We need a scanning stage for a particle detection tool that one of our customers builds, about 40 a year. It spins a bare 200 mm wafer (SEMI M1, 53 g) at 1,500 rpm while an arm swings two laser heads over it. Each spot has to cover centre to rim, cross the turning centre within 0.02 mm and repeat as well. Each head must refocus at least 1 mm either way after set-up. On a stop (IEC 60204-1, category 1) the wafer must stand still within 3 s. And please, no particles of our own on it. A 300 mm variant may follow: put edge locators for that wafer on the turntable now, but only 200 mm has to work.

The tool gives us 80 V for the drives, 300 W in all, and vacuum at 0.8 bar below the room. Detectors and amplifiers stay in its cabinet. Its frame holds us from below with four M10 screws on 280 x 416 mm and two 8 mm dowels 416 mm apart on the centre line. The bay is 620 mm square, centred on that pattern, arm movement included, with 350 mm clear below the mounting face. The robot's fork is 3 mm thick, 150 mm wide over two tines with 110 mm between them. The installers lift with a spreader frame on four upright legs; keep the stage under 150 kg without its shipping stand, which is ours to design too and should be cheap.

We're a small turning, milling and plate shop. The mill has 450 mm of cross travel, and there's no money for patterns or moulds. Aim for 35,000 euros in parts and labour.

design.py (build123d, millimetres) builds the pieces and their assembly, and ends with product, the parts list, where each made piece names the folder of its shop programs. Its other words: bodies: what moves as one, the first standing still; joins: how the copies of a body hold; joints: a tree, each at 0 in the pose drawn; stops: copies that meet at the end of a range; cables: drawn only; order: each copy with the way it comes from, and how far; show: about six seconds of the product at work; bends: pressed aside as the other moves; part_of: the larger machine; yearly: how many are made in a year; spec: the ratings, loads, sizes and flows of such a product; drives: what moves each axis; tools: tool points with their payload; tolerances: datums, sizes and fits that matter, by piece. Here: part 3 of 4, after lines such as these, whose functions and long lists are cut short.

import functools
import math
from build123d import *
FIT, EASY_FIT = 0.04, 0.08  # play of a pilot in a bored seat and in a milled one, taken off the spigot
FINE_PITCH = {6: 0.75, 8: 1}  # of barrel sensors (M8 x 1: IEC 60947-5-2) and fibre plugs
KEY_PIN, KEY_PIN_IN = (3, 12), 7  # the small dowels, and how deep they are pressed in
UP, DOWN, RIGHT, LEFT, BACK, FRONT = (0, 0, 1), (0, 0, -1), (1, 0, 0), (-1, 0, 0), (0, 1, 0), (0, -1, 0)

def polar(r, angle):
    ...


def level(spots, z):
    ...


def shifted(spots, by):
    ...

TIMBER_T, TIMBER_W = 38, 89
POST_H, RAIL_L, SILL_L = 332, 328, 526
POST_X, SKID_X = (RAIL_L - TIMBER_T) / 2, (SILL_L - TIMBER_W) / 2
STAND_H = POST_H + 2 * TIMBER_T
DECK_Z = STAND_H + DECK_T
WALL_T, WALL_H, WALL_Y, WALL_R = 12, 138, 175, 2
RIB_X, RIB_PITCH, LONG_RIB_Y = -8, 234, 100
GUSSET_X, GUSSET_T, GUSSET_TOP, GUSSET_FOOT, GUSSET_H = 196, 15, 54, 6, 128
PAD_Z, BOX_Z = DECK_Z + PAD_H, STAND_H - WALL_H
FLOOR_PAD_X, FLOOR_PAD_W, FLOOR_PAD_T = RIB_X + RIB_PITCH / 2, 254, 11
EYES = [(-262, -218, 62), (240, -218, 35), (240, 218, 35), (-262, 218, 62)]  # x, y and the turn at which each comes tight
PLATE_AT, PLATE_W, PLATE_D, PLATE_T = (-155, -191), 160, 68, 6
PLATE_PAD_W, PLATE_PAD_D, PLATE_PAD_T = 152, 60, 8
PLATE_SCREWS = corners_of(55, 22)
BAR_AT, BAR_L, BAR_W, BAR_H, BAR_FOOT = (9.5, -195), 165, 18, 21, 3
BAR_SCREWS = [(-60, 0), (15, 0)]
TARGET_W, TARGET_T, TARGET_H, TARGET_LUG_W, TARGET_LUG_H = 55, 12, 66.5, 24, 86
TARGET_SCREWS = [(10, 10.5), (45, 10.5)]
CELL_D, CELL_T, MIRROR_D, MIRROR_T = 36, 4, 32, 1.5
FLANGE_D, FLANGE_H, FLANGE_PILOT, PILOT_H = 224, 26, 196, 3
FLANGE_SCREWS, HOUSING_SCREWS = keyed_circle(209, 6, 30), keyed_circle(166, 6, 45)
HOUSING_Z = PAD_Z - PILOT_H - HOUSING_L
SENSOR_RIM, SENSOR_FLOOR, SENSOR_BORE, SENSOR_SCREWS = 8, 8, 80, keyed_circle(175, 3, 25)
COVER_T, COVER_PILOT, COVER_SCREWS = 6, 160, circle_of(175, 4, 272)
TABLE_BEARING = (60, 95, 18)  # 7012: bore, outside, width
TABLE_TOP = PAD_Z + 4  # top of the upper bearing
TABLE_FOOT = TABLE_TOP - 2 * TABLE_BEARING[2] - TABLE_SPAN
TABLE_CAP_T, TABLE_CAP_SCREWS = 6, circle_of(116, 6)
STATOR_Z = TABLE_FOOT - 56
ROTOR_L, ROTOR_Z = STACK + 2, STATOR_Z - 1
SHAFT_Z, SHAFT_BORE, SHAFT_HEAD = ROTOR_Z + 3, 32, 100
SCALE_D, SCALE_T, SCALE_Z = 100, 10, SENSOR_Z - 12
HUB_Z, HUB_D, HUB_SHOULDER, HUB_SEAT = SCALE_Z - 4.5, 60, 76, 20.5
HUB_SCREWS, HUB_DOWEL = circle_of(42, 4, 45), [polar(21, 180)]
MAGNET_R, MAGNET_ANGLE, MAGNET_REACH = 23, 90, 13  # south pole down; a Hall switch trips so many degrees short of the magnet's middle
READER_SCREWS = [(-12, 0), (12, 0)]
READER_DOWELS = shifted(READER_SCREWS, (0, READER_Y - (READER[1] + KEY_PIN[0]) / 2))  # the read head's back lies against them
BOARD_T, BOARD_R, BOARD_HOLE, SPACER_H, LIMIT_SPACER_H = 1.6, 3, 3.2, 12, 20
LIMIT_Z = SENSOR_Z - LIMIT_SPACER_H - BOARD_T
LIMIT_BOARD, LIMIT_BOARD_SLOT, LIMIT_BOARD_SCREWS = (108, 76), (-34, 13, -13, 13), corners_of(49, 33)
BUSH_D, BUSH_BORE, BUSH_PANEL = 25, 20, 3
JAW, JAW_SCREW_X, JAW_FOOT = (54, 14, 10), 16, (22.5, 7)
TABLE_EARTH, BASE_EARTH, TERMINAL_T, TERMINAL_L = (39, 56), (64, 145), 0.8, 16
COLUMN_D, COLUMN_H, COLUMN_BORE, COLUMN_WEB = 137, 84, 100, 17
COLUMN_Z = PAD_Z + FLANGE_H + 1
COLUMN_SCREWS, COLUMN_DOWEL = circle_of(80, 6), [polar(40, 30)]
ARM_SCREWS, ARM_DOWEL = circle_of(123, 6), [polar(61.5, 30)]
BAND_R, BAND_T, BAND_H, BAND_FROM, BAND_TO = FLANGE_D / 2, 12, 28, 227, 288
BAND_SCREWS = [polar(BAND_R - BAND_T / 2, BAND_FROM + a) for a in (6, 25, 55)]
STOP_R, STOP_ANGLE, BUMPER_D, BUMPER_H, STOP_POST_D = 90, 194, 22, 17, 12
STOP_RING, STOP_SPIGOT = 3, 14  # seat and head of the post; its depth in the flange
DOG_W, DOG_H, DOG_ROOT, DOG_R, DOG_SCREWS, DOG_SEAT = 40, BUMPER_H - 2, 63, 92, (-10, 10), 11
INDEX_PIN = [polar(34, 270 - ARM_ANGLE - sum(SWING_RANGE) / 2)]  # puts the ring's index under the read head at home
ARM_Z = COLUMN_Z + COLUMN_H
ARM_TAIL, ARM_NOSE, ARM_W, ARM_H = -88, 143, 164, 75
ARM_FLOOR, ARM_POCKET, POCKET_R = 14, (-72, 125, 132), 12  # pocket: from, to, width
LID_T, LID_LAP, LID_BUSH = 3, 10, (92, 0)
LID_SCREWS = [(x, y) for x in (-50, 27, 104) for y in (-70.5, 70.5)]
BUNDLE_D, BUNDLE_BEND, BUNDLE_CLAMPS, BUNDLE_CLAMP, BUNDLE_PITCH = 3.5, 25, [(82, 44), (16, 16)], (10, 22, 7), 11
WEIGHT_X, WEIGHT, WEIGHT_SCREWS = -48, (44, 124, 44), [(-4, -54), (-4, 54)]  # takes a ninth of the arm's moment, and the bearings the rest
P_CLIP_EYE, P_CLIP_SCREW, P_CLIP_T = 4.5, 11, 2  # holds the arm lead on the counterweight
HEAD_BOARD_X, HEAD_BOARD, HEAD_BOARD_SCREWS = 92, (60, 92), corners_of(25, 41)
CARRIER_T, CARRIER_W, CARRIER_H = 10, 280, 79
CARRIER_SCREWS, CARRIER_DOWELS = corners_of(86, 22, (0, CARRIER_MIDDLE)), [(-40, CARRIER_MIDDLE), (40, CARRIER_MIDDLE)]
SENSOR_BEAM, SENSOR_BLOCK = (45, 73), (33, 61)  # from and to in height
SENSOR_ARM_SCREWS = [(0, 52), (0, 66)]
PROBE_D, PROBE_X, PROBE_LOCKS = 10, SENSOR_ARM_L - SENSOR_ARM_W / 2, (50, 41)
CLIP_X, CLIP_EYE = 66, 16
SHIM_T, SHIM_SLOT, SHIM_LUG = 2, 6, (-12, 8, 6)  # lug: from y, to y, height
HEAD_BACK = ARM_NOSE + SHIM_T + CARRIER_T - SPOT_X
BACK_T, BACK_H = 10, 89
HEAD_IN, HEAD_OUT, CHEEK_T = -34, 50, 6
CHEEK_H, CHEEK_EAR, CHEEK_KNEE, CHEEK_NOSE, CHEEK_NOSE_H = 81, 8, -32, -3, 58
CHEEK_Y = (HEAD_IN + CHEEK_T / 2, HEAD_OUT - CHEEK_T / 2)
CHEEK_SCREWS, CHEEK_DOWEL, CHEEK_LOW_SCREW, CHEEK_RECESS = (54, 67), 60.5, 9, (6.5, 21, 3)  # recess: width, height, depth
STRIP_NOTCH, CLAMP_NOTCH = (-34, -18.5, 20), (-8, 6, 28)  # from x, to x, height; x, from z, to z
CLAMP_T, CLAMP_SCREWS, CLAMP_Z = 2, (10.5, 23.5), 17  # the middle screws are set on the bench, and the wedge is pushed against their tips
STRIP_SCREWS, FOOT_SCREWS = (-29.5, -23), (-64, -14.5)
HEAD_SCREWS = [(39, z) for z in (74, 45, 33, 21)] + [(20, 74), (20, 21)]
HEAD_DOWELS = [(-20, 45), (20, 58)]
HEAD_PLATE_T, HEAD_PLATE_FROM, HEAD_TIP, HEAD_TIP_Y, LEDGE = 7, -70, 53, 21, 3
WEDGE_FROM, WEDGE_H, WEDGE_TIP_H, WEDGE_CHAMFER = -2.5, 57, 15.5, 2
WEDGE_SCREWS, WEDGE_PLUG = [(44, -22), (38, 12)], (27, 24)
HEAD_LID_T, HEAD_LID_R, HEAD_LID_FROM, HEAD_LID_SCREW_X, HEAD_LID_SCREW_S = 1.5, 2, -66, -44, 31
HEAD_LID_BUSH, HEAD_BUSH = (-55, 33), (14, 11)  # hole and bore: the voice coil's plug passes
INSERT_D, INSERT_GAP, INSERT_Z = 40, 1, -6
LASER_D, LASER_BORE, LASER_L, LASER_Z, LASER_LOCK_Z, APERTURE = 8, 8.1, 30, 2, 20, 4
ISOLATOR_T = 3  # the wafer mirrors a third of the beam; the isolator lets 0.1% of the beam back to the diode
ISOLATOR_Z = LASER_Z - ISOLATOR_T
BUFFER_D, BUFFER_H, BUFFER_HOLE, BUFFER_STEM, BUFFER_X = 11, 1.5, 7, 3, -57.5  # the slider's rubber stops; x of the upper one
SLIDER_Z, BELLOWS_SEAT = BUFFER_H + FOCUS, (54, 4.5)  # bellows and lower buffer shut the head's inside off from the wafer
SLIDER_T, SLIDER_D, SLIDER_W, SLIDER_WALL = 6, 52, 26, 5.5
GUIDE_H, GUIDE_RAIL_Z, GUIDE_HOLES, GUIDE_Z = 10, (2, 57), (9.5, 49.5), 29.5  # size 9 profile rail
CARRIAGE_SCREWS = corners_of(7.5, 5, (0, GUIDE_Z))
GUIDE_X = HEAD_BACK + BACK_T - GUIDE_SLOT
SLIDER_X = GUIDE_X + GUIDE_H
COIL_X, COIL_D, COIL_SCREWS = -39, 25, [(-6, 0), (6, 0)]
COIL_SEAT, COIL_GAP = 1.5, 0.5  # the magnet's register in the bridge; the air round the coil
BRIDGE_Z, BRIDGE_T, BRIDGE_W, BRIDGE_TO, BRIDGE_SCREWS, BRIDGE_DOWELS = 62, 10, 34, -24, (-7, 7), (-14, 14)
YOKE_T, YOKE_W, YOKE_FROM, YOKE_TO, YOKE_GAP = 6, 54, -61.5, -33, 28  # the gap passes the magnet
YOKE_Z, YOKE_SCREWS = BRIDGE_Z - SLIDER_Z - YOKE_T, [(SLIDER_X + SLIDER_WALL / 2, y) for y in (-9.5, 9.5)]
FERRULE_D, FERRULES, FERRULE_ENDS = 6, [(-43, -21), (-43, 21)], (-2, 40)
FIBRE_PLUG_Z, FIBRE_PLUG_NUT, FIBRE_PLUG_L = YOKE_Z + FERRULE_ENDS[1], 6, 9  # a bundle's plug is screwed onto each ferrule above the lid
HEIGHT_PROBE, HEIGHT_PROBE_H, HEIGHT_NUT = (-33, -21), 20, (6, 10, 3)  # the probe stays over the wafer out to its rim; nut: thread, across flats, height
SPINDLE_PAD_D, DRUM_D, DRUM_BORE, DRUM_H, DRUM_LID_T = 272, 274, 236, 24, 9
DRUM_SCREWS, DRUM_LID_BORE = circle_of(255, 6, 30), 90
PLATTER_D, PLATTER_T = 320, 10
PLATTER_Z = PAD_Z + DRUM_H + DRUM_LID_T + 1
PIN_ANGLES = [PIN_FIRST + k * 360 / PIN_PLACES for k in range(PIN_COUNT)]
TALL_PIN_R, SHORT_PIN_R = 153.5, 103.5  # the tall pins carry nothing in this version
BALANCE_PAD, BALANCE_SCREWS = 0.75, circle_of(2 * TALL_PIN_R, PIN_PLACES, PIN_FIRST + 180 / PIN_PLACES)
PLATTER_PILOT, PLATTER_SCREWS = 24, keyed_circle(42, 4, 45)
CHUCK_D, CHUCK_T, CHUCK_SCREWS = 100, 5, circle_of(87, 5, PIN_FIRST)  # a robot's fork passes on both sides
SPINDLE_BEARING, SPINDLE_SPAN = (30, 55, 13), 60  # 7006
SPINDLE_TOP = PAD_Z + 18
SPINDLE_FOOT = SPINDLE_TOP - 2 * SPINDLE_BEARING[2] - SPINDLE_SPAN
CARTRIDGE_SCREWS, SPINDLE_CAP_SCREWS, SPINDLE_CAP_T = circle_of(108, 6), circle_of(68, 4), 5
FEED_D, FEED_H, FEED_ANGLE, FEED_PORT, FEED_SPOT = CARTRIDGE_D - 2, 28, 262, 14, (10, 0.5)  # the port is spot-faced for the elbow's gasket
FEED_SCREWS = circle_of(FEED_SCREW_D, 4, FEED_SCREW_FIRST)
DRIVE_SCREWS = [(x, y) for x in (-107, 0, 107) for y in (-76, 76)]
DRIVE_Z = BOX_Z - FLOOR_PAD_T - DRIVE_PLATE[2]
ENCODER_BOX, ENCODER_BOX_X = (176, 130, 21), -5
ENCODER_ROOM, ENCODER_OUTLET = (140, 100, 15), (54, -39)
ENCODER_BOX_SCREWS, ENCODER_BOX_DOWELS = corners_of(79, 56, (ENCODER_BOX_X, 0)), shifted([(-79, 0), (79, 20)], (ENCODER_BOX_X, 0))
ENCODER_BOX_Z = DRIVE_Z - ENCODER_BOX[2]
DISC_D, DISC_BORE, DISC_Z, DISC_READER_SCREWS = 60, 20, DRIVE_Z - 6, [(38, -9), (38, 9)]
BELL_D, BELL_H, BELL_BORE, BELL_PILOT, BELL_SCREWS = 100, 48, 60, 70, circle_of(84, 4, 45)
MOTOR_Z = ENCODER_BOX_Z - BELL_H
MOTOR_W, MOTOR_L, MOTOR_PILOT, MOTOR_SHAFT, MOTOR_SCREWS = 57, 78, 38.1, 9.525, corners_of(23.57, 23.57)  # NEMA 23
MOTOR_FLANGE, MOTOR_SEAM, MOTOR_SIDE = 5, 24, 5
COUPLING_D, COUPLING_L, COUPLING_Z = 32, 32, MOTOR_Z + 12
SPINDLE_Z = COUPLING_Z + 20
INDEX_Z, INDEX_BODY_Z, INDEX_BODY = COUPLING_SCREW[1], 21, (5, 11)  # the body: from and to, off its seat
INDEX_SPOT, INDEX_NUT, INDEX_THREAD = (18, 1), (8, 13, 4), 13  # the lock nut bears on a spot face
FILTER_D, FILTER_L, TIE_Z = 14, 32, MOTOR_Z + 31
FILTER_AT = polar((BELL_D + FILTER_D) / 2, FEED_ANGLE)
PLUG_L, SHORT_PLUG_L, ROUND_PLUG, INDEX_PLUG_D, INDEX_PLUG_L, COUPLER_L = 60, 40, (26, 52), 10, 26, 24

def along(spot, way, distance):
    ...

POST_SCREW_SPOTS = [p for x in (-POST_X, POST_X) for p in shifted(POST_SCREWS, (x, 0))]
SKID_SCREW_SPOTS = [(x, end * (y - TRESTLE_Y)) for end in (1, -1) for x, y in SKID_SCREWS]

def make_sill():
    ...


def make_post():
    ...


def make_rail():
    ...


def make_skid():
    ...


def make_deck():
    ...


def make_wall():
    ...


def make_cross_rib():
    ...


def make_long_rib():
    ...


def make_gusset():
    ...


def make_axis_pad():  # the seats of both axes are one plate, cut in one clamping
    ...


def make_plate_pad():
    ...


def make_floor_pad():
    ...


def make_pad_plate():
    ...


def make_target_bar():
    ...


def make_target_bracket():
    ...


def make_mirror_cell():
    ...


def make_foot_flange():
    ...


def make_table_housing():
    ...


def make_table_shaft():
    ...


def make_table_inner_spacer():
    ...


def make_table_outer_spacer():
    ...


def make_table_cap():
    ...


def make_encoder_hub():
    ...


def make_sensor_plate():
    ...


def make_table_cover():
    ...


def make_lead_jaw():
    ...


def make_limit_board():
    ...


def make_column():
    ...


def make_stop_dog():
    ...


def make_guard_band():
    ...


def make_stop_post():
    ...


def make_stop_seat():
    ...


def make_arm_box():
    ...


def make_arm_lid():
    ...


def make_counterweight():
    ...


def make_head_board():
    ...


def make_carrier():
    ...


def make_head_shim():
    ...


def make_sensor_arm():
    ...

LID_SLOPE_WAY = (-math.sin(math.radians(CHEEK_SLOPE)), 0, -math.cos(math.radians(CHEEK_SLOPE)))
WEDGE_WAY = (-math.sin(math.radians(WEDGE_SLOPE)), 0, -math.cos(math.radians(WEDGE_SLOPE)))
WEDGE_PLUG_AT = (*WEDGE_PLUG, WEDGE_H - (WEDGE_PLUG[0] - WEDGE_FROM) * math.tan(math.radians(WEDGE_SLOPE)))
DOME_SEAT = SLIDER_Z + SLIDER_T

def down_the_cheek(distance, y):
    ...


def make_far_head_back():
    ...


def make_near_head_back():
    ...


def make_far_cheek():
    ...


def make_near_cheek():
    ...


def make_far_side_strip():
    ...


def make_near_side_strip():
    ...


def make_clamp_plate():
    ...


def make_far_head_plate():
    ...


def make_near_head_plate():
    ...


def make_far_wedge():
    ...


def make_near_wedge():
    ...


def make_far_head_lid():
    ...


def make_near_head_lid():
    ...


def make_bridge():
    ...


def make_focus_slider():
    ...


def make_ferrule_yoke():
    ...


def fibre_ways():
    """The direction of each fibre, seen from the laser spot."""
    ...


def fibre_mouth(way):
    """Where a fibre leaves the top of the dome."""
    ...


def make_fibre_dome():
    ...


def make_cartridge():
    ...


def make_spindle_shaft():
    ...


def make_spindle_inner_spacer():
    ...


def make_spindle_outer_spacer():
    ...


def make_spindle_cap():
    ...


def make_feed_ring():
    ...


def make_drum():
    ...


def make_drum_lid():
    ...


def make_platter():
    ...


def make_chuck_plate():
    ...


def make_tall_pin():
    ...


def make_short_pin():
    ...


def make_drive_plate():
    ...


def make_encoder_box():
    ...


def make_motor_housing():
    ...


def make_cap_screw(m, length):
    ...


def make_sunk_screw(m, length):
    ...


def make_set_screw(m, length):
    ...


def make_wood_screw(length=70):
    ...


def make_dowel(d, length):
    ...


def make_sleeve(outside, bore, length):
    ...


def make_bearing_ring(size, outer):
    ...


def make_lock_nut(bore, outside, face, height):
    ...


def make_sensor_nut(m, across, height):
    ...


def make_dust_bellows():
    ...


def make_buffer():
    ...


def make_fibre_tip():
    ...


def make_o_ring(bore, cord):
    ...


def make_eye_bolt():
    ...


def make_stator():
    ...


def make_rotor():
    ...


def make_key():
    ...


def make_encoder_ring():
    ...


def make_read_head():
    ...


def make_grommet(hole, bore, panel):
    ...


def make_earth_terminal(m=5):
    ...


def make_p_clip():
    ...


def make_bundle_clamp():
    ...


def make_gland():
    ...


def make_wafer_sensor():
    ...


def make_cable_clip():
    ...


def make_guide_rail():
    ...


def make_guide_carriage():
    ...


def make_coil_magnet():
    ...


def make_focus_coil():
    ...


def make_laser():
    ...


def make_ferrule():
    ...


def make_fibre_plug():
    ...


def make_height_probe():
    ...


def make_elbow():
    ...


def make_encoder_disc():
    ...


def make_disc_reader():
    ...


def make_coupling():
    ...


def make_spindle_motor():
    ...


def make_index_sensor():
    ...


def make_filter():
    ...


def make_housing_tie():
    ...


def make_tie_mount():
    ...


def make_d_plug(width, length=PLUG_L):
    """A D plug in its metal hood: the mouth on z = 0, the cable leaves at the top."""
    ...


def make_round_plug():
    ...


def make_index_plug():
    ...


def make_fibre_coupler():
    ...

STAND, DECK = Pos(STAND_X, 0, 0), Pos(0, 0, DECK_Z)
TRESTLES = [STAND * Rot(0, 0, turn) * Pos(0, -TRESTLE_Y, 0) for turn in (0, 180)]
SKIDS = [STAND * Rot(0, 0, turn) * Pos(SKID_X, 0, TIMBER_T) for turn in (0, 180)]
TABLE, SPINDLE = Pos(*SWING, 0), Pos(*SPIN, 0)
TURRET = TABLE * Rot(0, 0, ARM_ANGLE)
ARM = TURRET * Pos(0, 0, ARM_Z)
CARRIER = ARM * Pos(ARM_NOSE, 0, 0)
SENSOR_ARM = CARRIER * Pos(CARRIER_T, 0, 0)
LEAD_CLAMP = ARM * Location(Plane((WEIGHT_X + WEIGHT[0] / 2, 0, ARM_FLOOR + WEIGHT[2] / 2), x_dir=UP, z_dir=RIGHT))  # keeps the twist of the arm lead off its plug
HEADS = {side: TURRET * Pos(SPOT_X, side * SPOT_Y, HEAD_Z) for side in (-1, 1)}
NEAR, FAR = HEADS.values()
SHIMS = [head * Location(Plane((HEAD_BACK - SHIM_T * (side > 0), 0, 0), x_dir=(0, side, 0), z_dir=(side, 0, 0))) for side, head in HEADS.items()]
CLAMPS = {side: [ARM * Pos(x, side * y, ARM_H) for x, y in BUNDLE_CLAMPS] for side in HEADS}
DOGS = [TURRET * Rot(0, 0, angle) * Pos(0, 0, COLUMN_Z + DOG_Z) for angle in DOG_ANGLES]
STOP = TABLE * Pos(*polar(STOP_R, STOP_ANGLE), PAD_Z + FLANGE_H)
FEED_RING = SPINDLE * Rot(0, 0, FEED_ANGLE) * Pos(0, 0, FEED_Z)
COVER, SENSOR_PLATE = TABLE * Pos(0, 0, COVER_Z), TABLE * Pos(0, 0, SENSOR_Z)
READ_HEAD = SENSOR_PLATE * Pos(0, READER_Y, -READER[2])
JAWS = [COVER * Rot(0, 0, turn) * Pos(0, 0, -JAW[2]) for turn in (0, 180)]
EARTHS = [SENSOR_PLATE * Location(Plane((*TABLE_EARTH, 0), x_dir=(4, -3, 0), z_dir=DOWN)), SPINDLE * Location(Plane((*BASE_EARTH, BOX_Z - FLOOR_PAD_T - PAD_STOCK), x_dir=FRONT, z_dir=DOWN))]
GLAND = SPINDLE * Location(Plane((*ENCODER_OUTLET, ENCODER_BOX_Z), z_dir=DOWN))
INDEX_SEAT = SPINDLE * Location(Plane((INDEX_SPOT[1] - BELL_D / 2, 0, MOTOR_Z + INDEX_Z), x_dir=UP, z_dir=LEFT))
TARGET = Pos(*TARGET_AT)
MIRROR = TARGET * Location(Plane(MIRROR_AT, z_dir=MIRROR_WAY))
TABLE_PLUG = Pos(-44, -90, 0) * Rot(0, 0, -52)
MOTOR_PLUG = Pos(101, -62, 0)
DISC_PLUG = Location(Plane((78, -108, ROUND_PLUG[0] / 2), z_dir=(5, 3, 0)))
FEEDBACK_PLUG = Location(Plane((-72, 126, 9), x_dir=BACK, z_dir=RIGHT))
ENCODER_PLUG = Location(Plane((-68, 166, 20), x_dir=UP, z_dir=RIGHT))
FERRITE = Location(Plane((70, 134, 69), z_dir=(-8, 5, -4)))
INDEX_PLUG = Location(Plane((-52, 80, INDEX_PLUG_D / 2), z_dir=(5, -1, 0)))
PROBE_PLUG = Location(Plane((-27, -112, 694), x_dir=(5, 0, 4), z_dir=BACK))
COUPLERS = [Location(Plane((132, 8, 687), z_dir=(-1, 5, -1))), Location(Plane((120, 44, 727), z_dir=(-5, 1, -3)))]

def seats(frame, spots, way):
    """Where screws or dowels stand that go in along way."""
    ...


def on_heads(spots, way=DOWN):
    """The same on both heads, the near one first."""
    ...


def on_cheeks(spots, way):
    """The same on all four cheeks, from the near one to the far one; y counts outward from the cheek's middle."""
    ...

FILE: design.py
CHEEKS = [(HEADS[side] * Pos(0, side * CHEEK_Y[k], 0), side * (2 * k - 1)) for side, k in ((-1, 1), (-1, 0), (1, 0), (1, 1))]
LOW_SEATS = [cheek * Location(Plane((HEAD_BACK + BACK_T / 2, out * CHEEK_T / 2, CHEEK_LOW_SCREW), x_dir=(-3, 0, 4), z_dir=(0, out, 0))) for cheek, out in CHEEKS]
BONDS = LOW_SEATS[::3]  # each head's earth wire ends under the low screw of its outer cheek
TIPS = [Location(Plane(fibre_mouth(way) + way * 0.11, z_dir=way)) for way in fibre_ways()]


def at(frame, *point):
    return list((frame * Pos(*point)).position)


if __name__ == "__main__":
    assembly = Compound(children=[
        *[place * make_sill() for place in TRESTLES],  # Sill
        *[place * Pos(x, 0, TIMBER_T) * make_post() for place in TRESTLES for x in (-POST_X, POST_X)],  # Post
        *[place * Pos(0, 0, TIMBER_T + POST_H) * make_rail() for place in TRESTLES],  # Rail
        *[place * make_skid() for place in SKIDS],  # Skid
        *[seat * make_wood_screw() for place in TRESTLES for z, way in ((0, UP), (STAND_H, DOWN)) for seat in seats(place, level(POST_SCREW_SPOTS, z), way)],  # Post screw
        *[seat * make_wood_screw() for place in SKIDS for seat in seats(place, level(SKID_SCREW_SPOTS, TIMBER_T), DOWN)],  # Skid screw
        DECK * make_deck(),  # Deck-1
        *[Pos(0, y, STAND_H - WALL_H / 2) * Rot(90, 0, 0) * make_wall() for y in (WALL_T - WALL_Y, WALL_Y)],  # Wall
        *[Location(Plane((RIB_X + k * RIB_PITCH - WALL_T / 2, 0, STAND_H - WALL_H / 2), x_dir=BACK, z_dir=RIGHT)) * make_cross_rib() for k in (-1, 0, 1)],  # Cross rib
        *[Pos(RIB_X + k * RIB_PITCH / 2, LONG_RIB_Y + WALL_T / 2, STAND_H - WALL_H / 2) * Rot(90, 0, 0) * make_long_rib() for k in (-1, 1)],  # Long rib
        *[Location(Plane((x - side * GUSSET_T / 2, side * WALL_Y, STAND_H), x_dir=(0, side, 0), z_dir=(side, 0, 0))) * make_gusset() for side in (-1, 1) for x in (-GUSSET_X, GUSSET_X)],  # Gusset
        SPINDLE * DECK * make_axis_pad(),  # Axis pad-1
        Pos(*PLATE_AT, DECK_Z) * make_plate_pad(),  # Plate pad-1
        SPINDLE * Pos(0, 0, BOX_Z - FLOOR_PAD_T) * make_floor_pad(),  # Floor pad-1
        *[Pos(x, y, DECK_Z) * Rot(0, 0, -turn) * make_eye_bolt() for x, y, turn in EYES],  # Lifting eye
        Pos(*PLATE_AT, DECK_Z + PLATE_PAD_T) * make_pad_plate(),  # Pad plate-1
        *[seat * make_cap_screw(5, 20) for seat in seats(Pos(*PLATE_AT, DECK_Z + PLATE_PAD_T), level(PLATE_SCREWS, PLATE_T), DOWN)],  # Pad plate screw
        Pos(*BAR_AT, DECK_Z) * make_target_bar(),  # Target bar-1
        *[seat * make_cap_screw(5, 25) for seat in seats(Pos(*BAR_AT, DECK_Z), level(BAR_SCREWS, BAR_H - 5.5), DOWN)],  # Target bar screw
        TARGET * make_target_bracket(),  # Target bracket-1
        *[seat * make_cap_screw(3, 16) for seat in seats(TARGET, [(x, 3.2 - TARGET_T, z) for x, z in TARGET_SCREWS], BACK)],  # Target screw
        MIRROR * make_mirror_cell(),  # Mirror cell-1
        MIRROR * Pos(0, 0, CELL_T - MIRROR_T) * make_sunk_screw(3, 8),  # Mirror cell screw-1
        MIRROR * Pos(0, 0, CELL_T - MIRROR_T) * make_sleeve(MIRROR_D, 0, MIRROR_T),  # Mirror-1

        TABLE * Pos(0, 0, PAD_Z) * make_foot_flange(),  # Foot flange-1
        *[seat * make_cap_screw(6, 35) for seat in seats(TABLE, level(FLANGE_SCREWS, PAD_Z + FLANGE_H - 8), DOWN)],  # Flange screw
        TABLE * Pos(0, 0, HOUSING_Z) * make_table_housing(),  # Table housing-1
        *[seat * make_cap_screw(6, 35) for seat in seats(TABLE, level(HOUSING_SCREWS, PAD_Z + FLANGE_H - 7), DOWN)],  # Housing screw
        *[TABLE * Pos(0, 0, z) * make_bearing_ring(TABLE_BEARING, True) for z in (TABLE_FOOT, TABLE_TOP - TABLE_BEARING[2])],  # Table bearing outer ring
        *[TABLE * Pos(0, 0, z) * make_bearing_ring(TABLE_BEARING, False) for z in (TABLE_FOOT, TABLE_TOP - TABLE_BEARING[2])],  # Table bearing inner ring
        TABLE * Pos(0, 0, TABLE_FOOT + TABLE_BEARING[2]) * make_table_outer_spacer(),  # Table outer spacer-1
        TABLE * Pos(0, 0, TABLE_FOOT + TABLE_BEARING[2]) * make_table_inner_spacer(),  # Table inner spacer-1
        TABLE * Pos(0, 0, TABLE_TOP) * make_table_cap(),  # Table cap-1
        *[seat * make_cap_screw(4, 16) for seat in seats(TABLE, level(TABLE_CAP_SCREWS, TABLE_TOP + TABLE_CAP_T), DOWN)],  # Table cap screw
        TURRET * Pos(0, 0, SHAFT_Z) * make_table_shaft(),  # Table shaft-1
        TURRET * Pos(0, 0, TABLE_FOOT) * make_lock_nut(60, 80, 73, 11),  # Table lock nut-1
        TABLE * Pos(0, 0, STATOR_Z) * make_stator(),  # Swing stator-1
        TURRET * Pos(0, 0, ROTOR_Z) * make_rotor(),  # Swing rotor-1
        TURRET * Pos(0, 0, SHAFT_Z) * make_key(),  # Rotor key-1
        TURRET * Pos(0, 0, HUB_Z) * make_encoder_hub(),  # Encoder hub-1
        *[seat * make_cap_screw(4, 30) for seat in seats(TURRET, level(HUB_SCREWS, HUB_Z + HUB_SEAT), UP)],  # Hub screw
        TURRET * Pos(0, 0, SCALE_Z) * make_encoder_ring(),  # Swing encoder ring-1
        *[seat * make_dowel(*KEY_PIN) for seat in seats(TURRET, level(HUB_DOWEL, SHAFT_Z + KEY_PIN_IN) + level(INDEX_PIN, SCALE_Z + SCALE_T + KEY_PIN_IN), UP)],  # Hub dowel
        TURRET * Pos(*polar(MAGNET_R, MAGNET_ANGLE), HUB_Z) * make_sleeve(6, 0, 3),  # Limit magnet-1
        SENSOR_PLATE * make_sensor_plate(),  # Sensor plate-1
        *[seat * make_sunk_screw(4, 16) for seat in seats(SENSOR_PLATE, level(SENSOR_SCREWS, PILOT_H), UP)],  # Sensor plate screw
        COVER * make_table_cover(),  # Table cover-1
        *[seat * make_cap_screw(5, 70) for seat in seats(COVER, level(COVER_SCREWS, 0), UP)],  # Table cover screw
        *[place * make_lead_jaw() for place in JAWS],  # Lead jaw
        *[seat * make_cap_screw(4, 25) for place in JAWS for seat in seats(place, [(JAW_SCREW_X, JAW[1], JAW[2] / 2)], FRONT)],  # Jaw screw
        *[seat * make_cap_screw(4, 16) for place in JAWS for seat in seats(place, level([JAW_FOOT], 0), UP)],  # Jaw foot screw
        *[place * make_earth_terminal() for place in EARTHS],  # Earth terminal
        *[place * Pos(0, 0, TERMINAL_T) * make_cap_screw(5, 8) for place in EARTHS],  # Earth screw
        *[seat * make_dowel(*KEY_PIN) for seat in seats(SENSOR_PLATE, level(READER_DOWELS, KEY_PIN_IN), UP)],  # Read head dowel
        READ_HEAD * make_read_head(),  # Swing encoder read head-1
        *[seat * make_cap_screw(3, 20) for seat in seats(READ_HEAD, level(READER_SCREWS, 0), UP)],  # Read head screw
        TABLE * Pos(0, 0, LIMIT_Z) * make_limit_board(),  # Limit board-1
        *[seat * make_sleeve(6, 3.2, LIMIT_SPACER_H) for seat in seats(SENSOR_PLATE, level(LIMIT_BOARD_SCREWS, 0), UP)],  # Limit board spacer
        *[seat * make_cap_screw(3, 30) for seat in seats(TABLE, level(LIMIT_BOARD_SCREWS, LIMIT_Z), UP)],  # Limit board screw

        TURRET * Pos(0, 0, COLUMN_Z) * make_column(),  # Column-1
        *[seat * make_cap_screw(6, 30) for seat in seats(TURRET, level(COLUMN_SCREWS, COLUMN_Z + COLUMN_WEB), DOWN)],  # Column screw
        *[seat * make_dowel(5, 16) for seat in seats(TURRET, level(COLUMN_DOWEL, COLUMN_Z - 10) + level(ARM_DOWEL, ARM_Z - 10), DOWN)],  # Column dowel
        *[place * make_stop_dog() for place in DOGS],  # Stop dog
        *[seat * make_cap_screw(6, 30) for place in DOGS for seat in seats(place, [(DOG_R - DOG_SEAT, y, DOG_H / 2) for y in DOG_SCREWS], LEFT)],  # Dog screw
        TABLE * Pos(0, 0, PAD_Z + FLANGE_H) * make_guard_band(),  # Guard band-1
        *[seat * make_cap_screw(4, 30) for seat in seats(TABLE, level(BAND_SCREWS, PAD_Z + FLANGE_H + BAND_H - 5), DOWN)],  # Band screw
        STOP * make_stop_seat(),  # Stop seat-1
        STOP * Pos(0, 0, STOP_RING) * make_sleeve(BUMPER_D, STOP_POST_D, BUMPER_H),  # Bumper-1
        STOP * make_stop_post(),  # Stop post-1
        STOP * Pos(0, 0, BUMPER_H + 2 * STOP_RING) * make_sunk_screw(6, 50),  # Stop screw-1

        ARM * make_arm_box(),  # Arm box-1
        *[seat * make_cap_screw(6, 20) for seat in seats(ARM, level(ARM_SCREWS, ARM_FLOOR - 6.5), DOWN)],  # Arm screw
        ARM * Pos(WEIGHT_X, 0, ARM_FLOOR) * make_counterweight(),  # Counterweight-1
        *[seat * make_cap_screw(6, 55) for seat in seats(ARM * Pos(WEIGHT_X, 0, ARM_FLOOR), level(WEIGHT_SCREWS, WEIGHT[2]), DOWN)],  # Counterweight screw
        ARM * Pos(HEAD_BOARD_X, 0, ARM_FLOOR + SPACER_H) * make_head_board(),  # Head board-1
        *[seat * make_sleeve(6, 3.2, SPACER_H) for seat in seats(ARM * Pos(HEAD_BOARD_X, 0, 0), level(HEAD_BOARD_SCREWS, ARM_FLOOR), DOWN)],  # Board spacer
        *[seat * make_cap_screw(3, 20) for seat in seats(ARM * Pos(HEAD_BOARD_X, 0, 0), level(HEAD_BOARD_SCREWS, ARM_FLOOR + SPACER_H + BOARD_T), DOWN)],  # Board screw
        ARM * Pos(0, 0, ARM_H - LID_T) * make_arm_lid(),  # Arm lid-1
        *[seat * make_sunk_screw(3, 10) for seat in seats(ARM, level(LID_SCREWS, ARM_H), DOWN)],  # Arm lid screw
        ARM * Pos(*LID_BUSH, ARM_H) * make_grommet(BUSH_D, BUSH_BORE, BUSH_PANEL),  # Arm grommet-1
        *[place * make_bundle_clamp() for places in CLAMPS.values() for place in places],  # Bundle clamp
        *[place * Pos(0, 0, BUNDLE_CLAMP[2]) * make_cap_screw(3, 10) for places in CLAMPS.values() for place in places],  # Bundle clamp screw
        CARRIER * make_carrier(),  # Carrier-1
        *[seat * make_cap_screw(5, 16) for seat in seats(CARRIER, [(CARRIER_T - 5.5, y, z) for y, z in CARRIER_SCREWS], LEFT)],  # Carrier screw
        *[seat * make_dowel(5, 16) for seat in seats(ARM, [(ARM_NOSE - 10, y, z) for y, z in CARRIER_DOWELS], LEFT)],  # Carrier dowel
        SENSOR_ARM * make_sensor_arm(),  # Sensor arm-1
        *[seat * make_cap_screw(4, 16) for seat in seats(CARRIER, [(4.5, y, z) for y, z in SENSOR_ARM_SCREWS], RIGHT)],  # Sensor arm screw
        SENSOR_ARM * Pos(PROBE_X, 0, SENSOR_BLOCK[1]) * make_wafer_sensor(),  # Wafer sensor-1
        *[seat * make_cap_screw(4, 10) for seat in seats(SENSOR_ARM, [(PROBE_X, -PROBE_D / 2 - 10, PROBE_LOCKS[0])], BACK) + seats(SENSOR_ARM, [(PROBE_X + PROBE_D / 2 + 10, 0, PROBE_LOCKS[1])], LEFT)],  # Sensor lock screw
        SENSOR_ARM * Pos(CLIP_X, 0, SENSOR_BEAM[1]) * make_cable_clip(),  # Cable clip-1
        LEAD_CLAMP * make_p_clip(),  # Cable clamp-1
        LEAD_CLAMP * Pos(0, P_CLIP_SCREW, P_CLIP_T) * make_cap_screw(4, 10),  # Cable clamp screw-1

        NEAR * make_near_head_back(),  # Near head back-1
        FAR * make_far_head_back(),  # Far head back-1
        *[place * make_head_shim() for place in SHIMS],  # Head shim
        *[seat * make_cap_screw(5, 20) for seat in on_heads([(HEAD_BACK - SHIM_T - CARRIER_T, y, z) for y, z in HEAD_SCREWS], RIGHT)],  # Head screw
        *[seat * make_dowel(4, 16) for seat in on_heads([(HEAD_BACK - 8, y, z) for y, z in HEAD_DOWELS], LEFT)],  # Head dowel
        *[cheek * make_near_cheek() for cheek, out in CHEEKS if out < 0],  # Near cheek
        *[cheek * make_far_cheek() for cheek, out in CHEEKS if out > 0],  # Far cheek
        *[seat * make_cap_screw(3, 10) for seat in on_cheeks([(HEAD_BACK + BACK_T / 2, CHEEK_T / 2 - CHEEK_RECESS[2], z) for z in CHEEK_SCREWS], FRONT)],  # Cheek screw
        *[seat * make_earth_terminal(3) for seat in BONDS],  # Head earth terminal
        *[seat * Pos(0, 0, TERMINAL_T * (seat in BONDS)) * make_cap_screw(3, 12) for seat in LOW_SEATS],  # Cheek low screw
        *[seat * make_dowel(3, 12) for seat in on_cheeks([(HEAD_BACK + BACK_T / 2, CHEEK_T / 2 - 12, CHEEK_DOWEL)], FRONT)],  # Cheek dowel
        *[cheek * make_near_side_strip() for cheek, out in CHEEKS if out < 0],  # Near side strip
        *[cheek * make_far_side_strip() for cheek, out in CHEEKS if out > 0],  # Far side strip
        *[cheek * Location(Plane((CLAMP_NOTCH[0], 0, CLAMP_Z), x_dir=UP, z_dir=RIGHT)) * make_clamp_plate() for cheek, _ in CHEEKS],  # Clamp plate
        *[seat * make_cap_screw(2, 5) for seat in on_cheeks([(CLAMP_NOTCH[0] + CLAMP_T, 0, z) for z in CLAMP_SCREWS], LEFT)],  # Clamp screw
        *[seat * Pos(0, 0, 6) * make_cap_screw(2, 6) for seat in on_cheeks([(WEDGE_FROM, 0, CLAMP_Z)], RIGHT)],  # Clamp middle screw
        NEAR * make_near_head_plate(),  # Near head plate-1
        FAR * make_far_head_plate(),  # Far head plate-1
        *[seat * make_cap_screw(3, 8) for seat in on_cheeks([(x, 0, -LEDGE) for x in FOOT_SCREWS + STRIP_SCREWS], UP)],  # Head plate screw
        NEAR * make_near_wedge(),  # Near wedge-1
        FAR * make_far_wedge(),  # Far wedge-1
        *[seat * make_cap_screw(3, 10) for seat in on_heads(level(WEDGE_SCREWS, 3.2 - HEAD_PLATE_T), UP)],  # Wedge screw
        *[seat * make_cap_screw(3, 5) for seat in on_heads([WEDGE_PLUG_AT], WEDGE_WAY)],  # Wedge top screw
        NEAR * make_near_head_lid(),  # Near head lid-1
        FAR * make_far_head_lid(),  # Far head lid-1
        *[seat * Pos(0, 0, HEAD_LID_T) * make_cap_screw(3, 6) for seat in on_cheeks([(HEAD_LID_SCREW_X, 0, CHEEK_H)], DOWN) + on_cheeks([down_the_cheek(HEAD_LID_SCREW_S, 0)], LID_SLOPE_WAY)],  # Head lid screw
        *[seat * make_grommet(*HEAD_BUSH, HEAD_LID_T) for seat in on_heads(level([HEAD_LID_BUSH], CHEEK_H + HEAD_LID_T))],  # Head grommet
        *[head * make_guide_rail() for head in HEADS.values()],  # Focus rail
        *[head * make_guide_carriage() for head in HEADS.values()],  # Focus carriage
        *[seat * make_cap_screw(3, 8) for seat in on_heads([(GUIDE_X + 3, 0, z) for z in GUIDE_HOLES], LEFT)],  # Rail screw
        *[head * make_focus_slider() for head in HEADS.values()],  # Focus slider
        *[seat * make_sunk_screw(3, 8) for seat in on_heads([(SLIDER_X + SLIDER_WALL, y, z) for y, z in CARRIAGE_SCREWS], LEFT)],  # Carriage screw
        *[head * Pos(0, 0, YOKE_Z) * make_ferrule_yoke() for head in HEADS.values()],  # Ferrule yoke
        *[seat * make_sunk_screw(3, 12) for seat in on_heads(level(YOKE_SCREWS, YOKE_Z + YOKE_T))],  # Yoke screw
        *[head * Pos(0, 0, BRIDGE_Z) * make_bridge() for head in HEADS.values()],  # Bridge
        *[seat * make_cap_screw(3, 12) for seat in on_heads([(HEAD_BACK + 4, y, BRIDGE_Z + BRIDGE_T / 2) for y in BRIDGE_SCREWS], RIGHT)],  # Bridge screw
        *[seat * make_dowel(*KEY_PIN) for seat in on_heads([(HEAD_BACK + BACK_T - KEY_PIN_IN, y, BRIDGE_Z + BRIDGE_T / 2) for y in BRIDGE_DOWELS], LEFT)],  # Bridge dowel
        *[seat * make_buffer() for seat in on_heads([(COIL_X, 0, 0)]) + on_heads([(BUFFER_X, 0, BRIDGE_Z)], UP)],  # Focus buffer
        *[head * make_dust_bellows() for head in HEADS.values()],  # Dust bellows
        *[head * Pos(COIL_X, 0, BRIDGE_Z + COIL_SEAT) * make_coil_magnet() for head in HEADS.values()],  # Focus motor magnet
        *[seat * make_cap_screw(3, 16) for seat in on_heads(level(shifted(COIL_SCREWS, (COIL_X, 0)), BRIDGE_Z + BRIDGE_T))],  # Magnet screw
        *[head * Pos(COIL_X, 0, DOME_SEAT) * make_focus_coil() for head in HEADS.values()],  # Focus motor coil
        *[seat * make_sunk_screw(3, 10) for seat in on_heads([(COIL_X, 0, SLIDER_Z)], UP)],  # Coil screw
        *[head * make_fibre_dome() for head in HEADS.values()],  # Fibre dome
        *[seat * make_set_screw(3, 6) for seat in on_heads([((INSERT_D - FIT) / 2 + 6, 0, SLIDER_Z + SLIDER_T / 2)], LEFT)],  # Dome set screw
        *[head * Pos(0, 0, LASER_Z) * make_laser() for head in HEADS.values()],  # Laser
        *[head * Pos(0, 0, ISOLATOR_Z) * make_sleeve(LASER_D, 0, ISOLATOR_T) for head in HEADS.values()],  # Isolator
        *[seat * make_set_screw(3, 4) for seat in on_heads([(LASER_D / 2 + 4, 0, LASER_LOCK_Z)], LEFT)],  # Laser set screw
        *[seat * make_ferrule() for seat in on_heads(level(FERRULES, YOKE_Z))],  # Fibre ferrule
        *[seat * make_set_screw(3, 6) for seat in on_heads(level(shifted(FERRULES, ((FERRULE_D - FIT) / 2 + 6, 0)), YOKE_Z + YOKE_T / 2), LEFT)],  # Ferrule set screw
        *[seat * make_fibre_plug() for seat in on_heads(level(FERRULES, FIBRE_PLUG_Z))],  # Fibre plug
        *[head * place * make_fibre_tip() for head in HEADS.values() for place in TIPS],  # Fibre tip
        *[seat * make_height_probe() for seat in on_heads(level([HEIGHT_PROBE], 0))],  # Height sensor
        *[seat * make_sensor_nut(*HEIGHT_NUT) for seat in on_heads(level([HEIGHT_PROBE], 0))],  # Height sensor nut

        SPINDLE * Pos(0, 0, PAD_Z) * make_cartridge(),  # Cartridge-1
        *[seat * make_cap_screw(6, 25) for seat in seats(SPINDLE, level(CARTRIDGE_SCREWS, PAD_Z + 9), DOWN)],  # Cartridge screw
        *[SPINDLE * Pos(0, 0, z) * make_bearing_ring(SPINDLE_BEARING, True) for z in (SPINDLE_FOOT, SPINDLE_TOP - SPINDLE_BEARING[2])],  # Spindle bearing outer ring
        *[SPINDLE * Pos(0, 0, z) * make_bearing_ring(SPINDLE_BEARING, False) for z in (SPINDLE_FOOT, SPINDLE_TOP - SPINDLE_BEARING[2])],  # Spindle bearing inner ring
        SPINDLE * Pos(0, 0, SPINDLE_FOOT + SPINDLE_BEARING[2]) * make_spindle_outer_spacer(),  # Spindle outer spacer-1
        SPINDLE * Pos(0, 0, SPINDLE_FOOT + SPINDLE_BEARING[2]) * make_spindle_inner_spacer(),  # Spindle inner spacer-1
        SPINDLE * Pos(0, 0, SPINDLE_TOP) * make_spindle_cap(),  # Spindle cap-1
        *[seat * make_cap_screw(4, 12) for seat in seats(SPINDLE, level(SPINDLE_CAP_SCREWS, SPINDLE_TOP + SPINDLE_CAP_T), DOWN)],  # Spindle cap screw
        SPINDLE * Pos(0, 0, SPINDLE_Z) * make_spindle_shaft(),  # Spindle shaft-1
        SPINDLE * Pos(0, 0, SPINDLE_FOOT) * make_lock_nut(30, 45, 38, 7),  # Spindle lock nut-1
        FEED_RING * make_feed_ring(),  # Feed ring-1
        *[seat * make_cap_screw(4, 35) for seat in seats(FEED_RING, level(FEED_SCREWS, 0), UP)],  # Feed ring screw
        FEED_RING * Location(Plane((FEED_D / 2 - FEED_SPOT[1], 0, FEED_PORT), x_dir=DOWN, z_dir=RIGHT)) * make_elbow(),  # Vacuum elbow-1
        SPINDLE * Pos(0, 0, PAD_Z) * make_drum(),  # Drum-1
        SPINDLE * Pos(0, 0, PAD_Z + DRUM_H) * make_drum_lid(),  # Drum lid-1
        *[seat * make_cap_screw(5, 45) for seat in seats(SPINDLE, level(DRUM_SCREWS, PAD_Z + DRUM_H + DRUM_LID_T - 5.5), DOWN)],  # Drum screw
        SPINDLE * Pos(0, 0, PLATTER_Z) * make_platter(),  # Platter-1
        SPINDLE * Pos(0, 0, PLATTER_Z + 0.6) * make_o_ring(PLATTER_PILOT, 1.5),  # Platter O-ring-1
        *[seat * make_cap_screw(5, 12) for seat in seats(SPINDLE, level(PLATTER_SCREWS, PLATTER_Z + PLATTER_T - 5.5), DOWN)],  # Platter screw
        SPINDLE * Pos(0, 0, PLATTER_Z + PLATTER_T - 0.6) * make_o_ring(11, 1.5),  # Chuck O-ring-1
        SPINDLE * Pos(0, 0, PLATTER_Z + PLATTER_T) * make_chuck_plate(),  # Chuck plate-1
        *[seat * make_cap_screw(3, 8) for seat in seats(SPINDLE, level(CHUCK_SCREWS, PLATTER_Z + PLATTER_T + CHUCK_T - 3.2), DOWN)],  # Chuck screw
        *[SPINDLE * Pos(*polar(TALL_PIN_R, a), PLATTER_Z + PLATTER_T) * make_tall_pin() for a in PIN_ANGLES],  # Tall pin
        *[SPINDLE * Pos(*polar(SHORT_PIN_R, a), PLATTER_Z + PLATTER_T) * make_short_pin() for a in PIN_ANGLES],  # Short pin
        *[seat * make_set_screw(5, 5) for seat in seats(SPINDLE, level(BALANCE_SCREWS, PLATTER_Z + PLATTER_T), DOWN)],  # Balance screw

        SPINDLE * Pos(0, 0, DRIVE_Z) * make_drive_plate(),  # Drive plate-1
        *[seat * make_cap_screw(5, 25) for seat in seats(SPINDLE, level(DRIVE_SCREWS, DRIVE_Z), UP)],  # Drive plate screw
        SPINDLE * Pos(0, 0, DRIVE_Z) * make_disc_reader(),  # Spindle encoder reader-1
        *[seat * make_cap_screw(3, 10) for seat in seats(SPINDLE, level(DISC_READER_SCREWS, DRIVE_Z - 5), UP)],  # Reader screw
        SPINDLE * Pos(0, 0, DISC_Z) * make_encoder_disc(),  # Spindle encoder disc-1
        SPINDLE * Pos(0, 0, ENCODER_BOX_Z) * make_encoder_box(),  # Encoder box-1
        *[seat * make_cap_screw(5, 25) for seat in seats(SPINDLE, level(ENCODER_BOX_SCREWS, ENCODER_BOX_Z + 5.5), UP)],  # Encoder box screw
        *[seat * make_dowel(5, 16) for seat in seats(SPINDLE, level(ENCODER_BOX_DOWELS, DRIVE_Z + 10), UP)],  # Encoder box dowel
        GLAND * make_gland(),  # Encoder gland-1
        SPINDLE * Pos(0, 0, MOTOR_Z) * make_motor_housing(),  # Motor housing-1
        *[seat * make_cap_screw(5, 16) for seat in seats(SPINDLE, level(BELL_SCREWS, DRIVE_Z - ENCODER_ROOM[2]), DOWN)],  # Motor housing screw
        SPINDLE * Pos(0, 0, COUPLING_Z) * make_coupling(),  # Coupling-1
        SPINDLE * Pos(0, 0, MOTOR_Z) * make_spindle_motor(),  # Spindle motor-1
        SPINDLE * Pos(0, 0, MOTOR_Z - 56) * make_sleeve(MOTOR_SHAFT, 0, 80),  # Spindle motor shaft-1
        *[seat * make_cap_screw(4, 12) for seat in seats(SPINDLE, level(MOTOR_SCREWS, MOTOR_Z - MOTOR_FLANGE), UP)],  # Motor screw
        INDEX_SEAT * make_index_sensor(),  # Index sensor-1
        INDEX_SEAT * make_sensor_nut(*INDEX_NUT),  # Index sensor nut-1
        SPINDLE * Pos(*FILTER_AT, ENCODER_BOX_Z - 2 - FILTER_L) * make_filter(),  # Vacuum filter-1
        SPINDLE * Rot(0, 0, FEED_ANGLE) * Pos(0, 0, TIE_Z) * make_housing_tie(),  # Housing tie-1
        SPINDLE * Pos(-53, -ENCODER_BOX[1] / 2, DRIVE_Z - 7) * Rot(90, 0, 0) * make_tie_mount(),  # Tie mount-1

        TABLE_PLUG * make_d_plug(54),  # Table plug-1
        MOTOR_PLUG * make_round_plug(),  # Motor plug-1
        DISC_PLUG * make_round_plug(),  # Spindle encoder plug-1
        INDEX_PLUG * make_index_plug(),  # Index plug-1
        FERRITE * make_sleeve(20, 6.2, 18),  # Ferrite sleeve-1
        FEEDBACK_PLUG * make_d_plug(54),  # Feedback plug-1
        ENCODER_PLUG * make_d_plug(40),  # Encoder plug-1
        PROBE_PLUG * make_d_plug(33, SHORT_PLUG_L),  # Sensor plug-1
        *[place * make_fibre_coupler() for place in COUPLERS],  # Fibre coupler
    ])


# ---------------------------------------------------------------- product

BLACK, SLATE, GREY, PLUM, PAINT = "#1d1e20 anodised", "#353a40 anodised", "#6f7068 anodised", "#4a2a2e anodised", "#0e0e0f paint"
ALUMINIUM, HARD_ALUMINIUM, SHEET, STEEL = "aluminium 6061-T6", "aluminium 7075-T6", "aluminium 5052-H32", "mild steel S235"


def made(material, finish, *names):
    return {name: {"folder": name.lower().replace(" ", "_"), "material": material, "finish": finish} for name in names}


def bought(what, *names, **more):
    return {name: {"bought": what, **more} for name in names}


def screws(what, *names):
    return bought(what, *names, finish="stainless steel")


def threads_of(part):
    """The tapped holes and outside threads of a piece."""
    inside = [{"male": False, "d": h["tap"], "pitch": h["pitch"], "from": h["at"], "to": along(h["at"], h["way"], h["tap_depth"])} for h in part.notes["holes"] if h["tap"]]
    return inside + part.notes["threads"]


def plain_thread(male, d, pitch, end, start=0):
    return [{"male": male, "d": d, "pitch": pitch, "from": [0, 0, start], "to": [0, 0, end]}]


def fine_thread(male, d, end, start=0):
    return plain_thread(male, d, FINE_PITCH[d], end, start)


def copies(name, last, first=1):
    return [f"{name}-{k}" for k in range(first, last + 1)]


def share(name, count, k):
    """The k-th lot of count copies."""
    return copies(name, (k + 1) * count, k * count + 1)


PIECES = {
    **made("pine", "pine", "Sill", "Post", "Rail", "Skid"),
    **made(STEEL, PAINT, "Deck", "Wall", "Cross rib", "Long rib", "Gusset", "Axis pad", "Plate pad", "Floor pad"),
    **made(STEEL, "zinc steel", "Counterweight"), **made(STEEL, "blackened steel", "Head shim"),
    **made(ALUMINIUM, BLACK, "Foot flange", "Stop dog", "Stop seat", "Carrier", "Sensor arm", "Bridge", "Focus slider", "Ferrule yoke", "Drive plate", "Encoder box", "Motor housing", "Lead jaw"),
    **made(ALUMINIUM, SLATE, "Arm box", "Target bar", "Guard band"),
    **made(ALUMINIUM, "#2e2b2c anodised", "Platter", "Chuck plate"),
    **made(ALUMINIUM, "#55524e anodised", "Pad plate", "Fibre dome"),
    **made(ALUMINIUM, GREY, "Column", "Drum", "Drum lid", "Table housing", "Sensor plate", "Table cover", "Table cap", "Encoder hub", "Spindle cap"),
    **made("phosphor bronze", "bronze", "Feed ring"),
    **made(ALUMINIUM, PLUM, "Target bracket", "Near side strip", "Far side strip"),
    **made("alloy steel 42CrMo4", "blackened steel", "Stop post"),
    **made(HARD_ALUMINIUM, "#2a2a2c anodised", "Near head back", "Far head back", "Near cheek", "Far cheek"),
    **made(HARD_ALUMINIUM, "#44464c anodised", "Near head plate", "Far head plate", "Near wedge", "Far wedge"),
    **made(SHEET, SLATE, "Arm lid", "Near head lid", "Far head lid"),
    **made("stainless steel 303", "stainless steel", "Mirror cell"), **made("stainless steel 304", "stainless steel", "Clamp plate"),
    **made("alloy steel 42CrMo4", "steel", "Table shaft", "Spindle shaft"),
    **made("steel C45", "blackened steel", "Cartridge", "Table inner spacer", "Table outer spacer", "Spindle inner spacer", "Spindle outer spacer"),
    **made("acetal (POM)", "black plastic", "Tall pin", "Short pin"),
    **made("FR4", "green", "Limit board", "Head board"),
    **bought("WOOD 5x70", "Post screw", "Skid screw"),
    **screws("ISO4762 M2x5", "Clamp screw"), **screws("ISO4762 M2x6", "Clamp middle screw"),
    **screws("ISO4762 M3x5", "Wedge top screw"), **screws("ISO4762 M3x6", "Head lid screw"),
    **screws("ISO4762 M3x8", "Head plate screw", "Rail screw", "Chuck screw"), **screws("ISO4762 M3x10", "Cheek screw", "Reader screw", "Wedge screw", "Bundle clamp screw"),
    **screws("ISO4762 M3x12", "Bridge screw", "Cheek low screw"), **screws("ISO4762 M3x16", "Target screw", "Magnet screw"), **screws("ISO4762 M3x20", "Read head screw", "Board screw"), **screws("ISO4762 M3x30", "Limit board screw"),
    **screws("ISO4762 M4x10", "Sensor lock screw", "Cable clamp screw"), **screws("ISO4762 M4x12", "Spindle cap screw", "Motor screw"),
    **screws("ISO4762 M4x16", "Table cap screw", "Jaw foot screw", "Sensor arm screw"),
    **screws("ISO4762 M4x25", "Jaw screw"), **screws("ISO4762 M4x30", "Hub screw", "Band screw"), **screws("ISO4762 M4x35", "Feed ring screw"),
    **screws("ISO4762 M5x8", "Earth screw"), **screws("ISO4762 M5x12", "Platter screw"), **screws("ISO4762 M5x16", "Carrier screw", "Motor housing screw"), **screws("ISO4762 M5x20", "Pad plate screw", "Head screw"),
    **screws("ISO4762 M5x25", "Target bar screw", "Drive plate screw", "Encoder box screw"), **screws("ISO4762 M5x45", "Drum screw"), **screws("ISO4762 M5x70", "Table cover screw"),
    **screws("ISO4762 M6x20", "Arm screw"), **screws("ISO4762 M6x25", "Cartridge screw"), **screws("ISO4762 M6x30", "Column screw", "Dog screw"),
    **screws("ISO4762 M6x35", "Flange screw", "Housing screw"), **screws("ISO4762 M6x55", "Counterweight screw"),
    **screws("ISO10642 M3x8", "Mirror cell screw", "Carriage screw"), **screws("ISO10642 M3x10", "Arm lid screw", "Coil screw"), **screws("ISO10642 M3x12", "Yoke screw"), **screws("ISO10642 M4x16", "Sensor plate screw"), **screws("ISO10642 M6x50", "Stop screw"),
    **screws("ISO4026 M3x4", "Laser set screw"), **screws("ISO4026 M3x6", "Dome set screw", "Ferrule set screw"), **screws("ISO4026 M5x5 with nylon patch", "Balance screw"),
    **bought("ISO2338 3x12", "Cheek dowel", "Bridge dowel", "Hub dowel", "Read head dowel"), **bought("ISO2338 4x16", "Head dowel"), **bought("ISO2338 5x16", "Column dowel", "Carrier dowel", "Encoder box dowel"),
    **bought("ORING 24x1.5", "Platter O-ring"), **bought("ORING 11x1.5", "Chuck O-ring"), **bought("MAGNET 6x3", "Limit magnet"), **bought("GLAND M16", "Encoder gland", finish="black plastic"),
    **bought("lifting eye bolt M6, stainless, 75 kg", "Lifting eye", finish="stainless steel", material="stainless steel 316", grams=14, threads=plain_thread(True, 6, 1, -11)),
    **bought("front-surface mirror 32 x 1.5", "Mirror", finish="chrome", material="glass", grams=3),
    **bought("angular contact ball bearing 7012 P4, 60 x 95 x 18", "Table bearing outer ring", "Table bearing inner ring", finish="steel", grams=205),
    **bought("angular contact ball bearing 7006 2RZ P4, 30 x 55 x 13, non-contact seals, clean-room grease", "Spindle bearing outer ring", "Spindle bearing inner ring", finish="steel", grams=58),
    **bought("bearing lock nut KM12, M60 x 2", "Table lock nut", finish="steel", grams=160, threads=plain_thread(False, 60, 2, -11)),
    **bought("bearing lock nut KM6, M30 x 1.5", "Spindle lock nut", finish="steel", grams=40, threads=plain_thread(False, 30, 1.5, -7)),
    **bought("frameless brushless torque motor 150 x 30, 80 V, 8 N m, 2 A, with Hall sensors and thermistor", "Swing stator", finish="copper", grams=2300),
    **bought("frameless brushless torque motor 150 x 30, 80 V, 8 N m, 2 A, with Hall sensors and thermistor", "Swing rotor", finish="steel", grams=1260),
    **bought("parallel key DIN 6885 A 6 x 6 x 20", "Rotor key", finish="steel", grams=5),
    **bought("optical encoder ring 100 x 60 on an aluminium hub, 15,744 lines, with index over its pin hole", "Swing encoder ring", finish="stainless steel", grams=140),
    **bought("optical encoder read head, 5 V 0.1 A, 1 Vpp", "Swing encoder read head", finish="black plastic", grams=15),
    **bought("spacer 6 x 3.2 x 12, brass", "Board spacer", finish="brass", material="brass C360", grams=2),
    **bought("spacer 6 x 3.2 x 20, brass", "Limit board spacer", finish="brass", material="brass C360", grams=3),
    **bought("grommet 25 x 20 for a 3 mm panel", "Arm grommet", finish="black rubber", material="rubber", grams=2),
    **bought("grommet 14 x 11 for a 1.5 mm panel", "Head grommet", finish="black rubber", material="rubber", grams=1),
    **bought("polyurethane buffer sleeve 22 x 12 x 17", "Bumper", finish="#b5452a rubber", material="TPU", grams=5),
    **bought("push-in buffer 11 x 1.5 for a 7 hole, silicone", "Focus buffer", finish="black rubber", material="silicone", grams=0.3),
    **bought("dust bellows 54 x 42, one fold, 11 free, silicone", "Dust bellows", finish="black rubber", material="silicone", grams=1),
    **bought("laser wafer-presence sensor, 10 mm barrel, 24 V 20 mA", "Wafer sensor", finish="stainless steel", grams=18),
    **bought("adhesive cable clamp 6 mm, nylon", "Cable clip", finish="white plastic", material="PA6", grams=1),
    **bought("P-clip for 6 mm cable, stainless, rubber-lined", "Cable clamp", finish="stainless steel", material="stainless steel 304", grams=3),
    **bought("hinged twin clamp for two 3.5 mm cables, nylon, rubber-lined", "Bundle clamp", finish="white plastic", material="PA6", grams=2),
    **bought("toothed ring terminal M5, crimp, 1.5 mm2", "Earth terminal", finish="tin", material="copper", grams=1),
    **bought("toothed ring terminal M3, crimp, 0.5 mm2", "Head earth terminal", finish="tin", material="copper", grams=0.3),
    **bought("miniature profile rail MGN9 x 55 with carriage MGN9C, clean-room grease", "Focus rail", finish="steel", grams=21),
    **bought("miniature profile rail MGN9 x 55 with carriage MGN9C, clean-room grease", "Focus carriage", finish="steel", grams=16, threads=threads_of(make_guide_carriage())),
    **bought("linear voice coil motor 25 x 38, 24 V, 8 N at 1 A, with Hall position encoder", "Focus motor magnet", finish="steel", grams=100, threads=threads_of(make_coil_magnet())),
    **bought("linear voice coil motor 25 x 38, 24 V, 8 N at 1 A, with Hall position encoder", "Focus motor coil", finish="copper", grams=22, threads=threads_of(make_focus_coil())),
    **bought("laser diode module 8 x 30, 670 nm, 5 V 0.3 W, with focusing lens, pointing within 5 mrad", "Laser", finish="brass", grams=8),
    **bought("optical isolator 8 x 3, 670 nm, 25 dB: polariser and quarter-wave plate, tilted in their cell", "Isolator", finish="clear", material="glass", grams=0.5),
    **bought("ferrule at the common end of a 16-leg fibre fan-out, M6 x 0.75", "Fibre ferrule", finish="stainless steel", grams=7, threads=fine_thread(True, FERRULE_D, FERRULE_ENDS[1] - FIBRE_PLUG_NUT - 1, FERRULE_ENDS[1])),
    **bought("plug of a fibre bundle, with knurled nut M6 x 0.75 and boot", "Fibre plug", finish="black plastic", grams=3, threads=fine_thread(False, FERRULE_D, 0, -FIBRE_PLUG_NUT)),
    **bought("steel tip 3 x 15 of a fibre fan-out's leg, with a 2.5 collecting lens", "Fibre tip", finish="stainless steel", grams=0.5),
    **bought("optical height sensor M6 x 0.75, 24 V 20 mA", "Height sensor", finish="stainless steel", grams=6, threads=fine_thread(True, HEIGHT_NUT[0], HEIGHT_PROBE_H, -HEAD_PLATE_T)),
    **bought("sensor lock nut M6 x 0.75", "Height sensor nut", finish="stainless steel", grams=1.4, threads=fine_thread(False, HEIGHT_NUT[0], HEIGHT_NUT[2])),
    **bought("push-in elbow M5 for 4 mm tube", "Vacuum elbow", finish="nickel", grams=7, threads=plain_thread(True, 5, 0.8, -5)),
    **bought("optical encoder reader with socket, 5 V 50 mA, line driver", "Spindle encoder reader", finish="black plastic", grams=8),
    **bought("encoder disc 60 on clamp hub 20, 4,096 lines with index", "Spindle encoder disc", finish="aluminium", grams=18),
    **bought("bellows coupling 32 x 32, clamp hubs 12 and 9.525, 4 N m", "Coupling", finish="stainless steel", grams=55),
    **bought("slotless brushless servo motor NEMA 23, 80 V, 0.33 N m, 2.3 A, 4000 rpm, with encoder and Hall sensors", "Spindle motor", finish="#77767a paint", grams=1050),
    **bought("slotless brushless servo motor NEMA 23, 80 V, 0.33 N m, 2.3 A, 4000 rpm, with encoder and Hall sensors", "Spindle motor shaft", finish="steel", grams=45),
    **bought("optical index sensor M8 x 1, 24 V 20 mA", "Index sensor", finish="black plastic", grams=12, threads=fine_thread(True, INDEX_NUT[0], -INDEX_THREAD, INDEX_BODY[0])),
    **bought("sensor lock nut M8 x 1", "Index sensor nut", finish="blackened steel", grams=3, threads=fine_thread(False, INDEX_NUT[0], INDEX_NUT[2])),
    **bought("in-line vacuum filter for 4 mm tube", "Vacuum filter", finish="white plastic", material="PP", grams=5),
    **bought("cable tie 3 x 370, nylon", "Housing tie", finish="#d8d8c8 plastic", material="PA6", grams=2, flexible=True),
    **bought("adhesive cable tie mount, nylon", "Tie mount", finish="white plastic", material="PA6", grams=1),
    **bought("D-sub plug, shell B, 44-way, in metal hood", "Table plug", finish="chrome", grams=70),
    **bought("D-sub plug, shell B, 25-way, in metal hood", "Feedback plug", finish="chrome", grams=70),
    **bought("D-sub plug, shell A, 15-way, in metal hood", "Encoder plug", finish="chrome", grams=45),
    **bought("D-sub plug, shell E, 9-way, in metal hood", "Sensor plug", finish="chrome", grams=30),
    **bought("circular motor plug, 4-way, 250 V 13 A", "Motor plug", finish="black plastic", grams=30),
    **bought("circular signal plug, 12-way", "Spindle encoder plug", finish="black plastic", grams=30),
    **bought("clip-on ferrite sleeve for 6 mm cable", "Ferrite sleeve", finish="black plastic", grams=18),
    **bought("M8 sensor plug, 3-way", "Index plug", finish="black plastic", grams=4),
    **bought("detector coupler of a fibre bundle pair", "Fibre coupler", finish="#3a3c3e plastic", grams=35),
}
for name, maker in (("Platter", make_platter), ("Tall pin", make_tall_pin), ("Short pin", make_short_pin), ("Table shaft", make_table_shaft), ("Spindle shaft", make_spindle_shaft)):
    PIECES[name]["threads"] = threads_of(maker())


def focus_body(k):
    return [copy for name, count in FOCUS_LOTS.items() for copy in share(name, count, k)]


FOCUS_LOTS = {
    "Focus carriage": 1, "Carriage screw": 4, "Focus slider": 1, "Focus motor coil": 1, "Coil screw": 1, "Fibre dome": 1, "Dome set screw": 1, "Laser": 1, "Isolator": 1, "Laser set screw": 1,
    "Fibre tip": len(TIPS), "Ferrule yoke": 1, "Yoke screw": 2, "Fibre ferrule": 2, "Ferrule set screw": 2, "Fibre plug": 2,
}
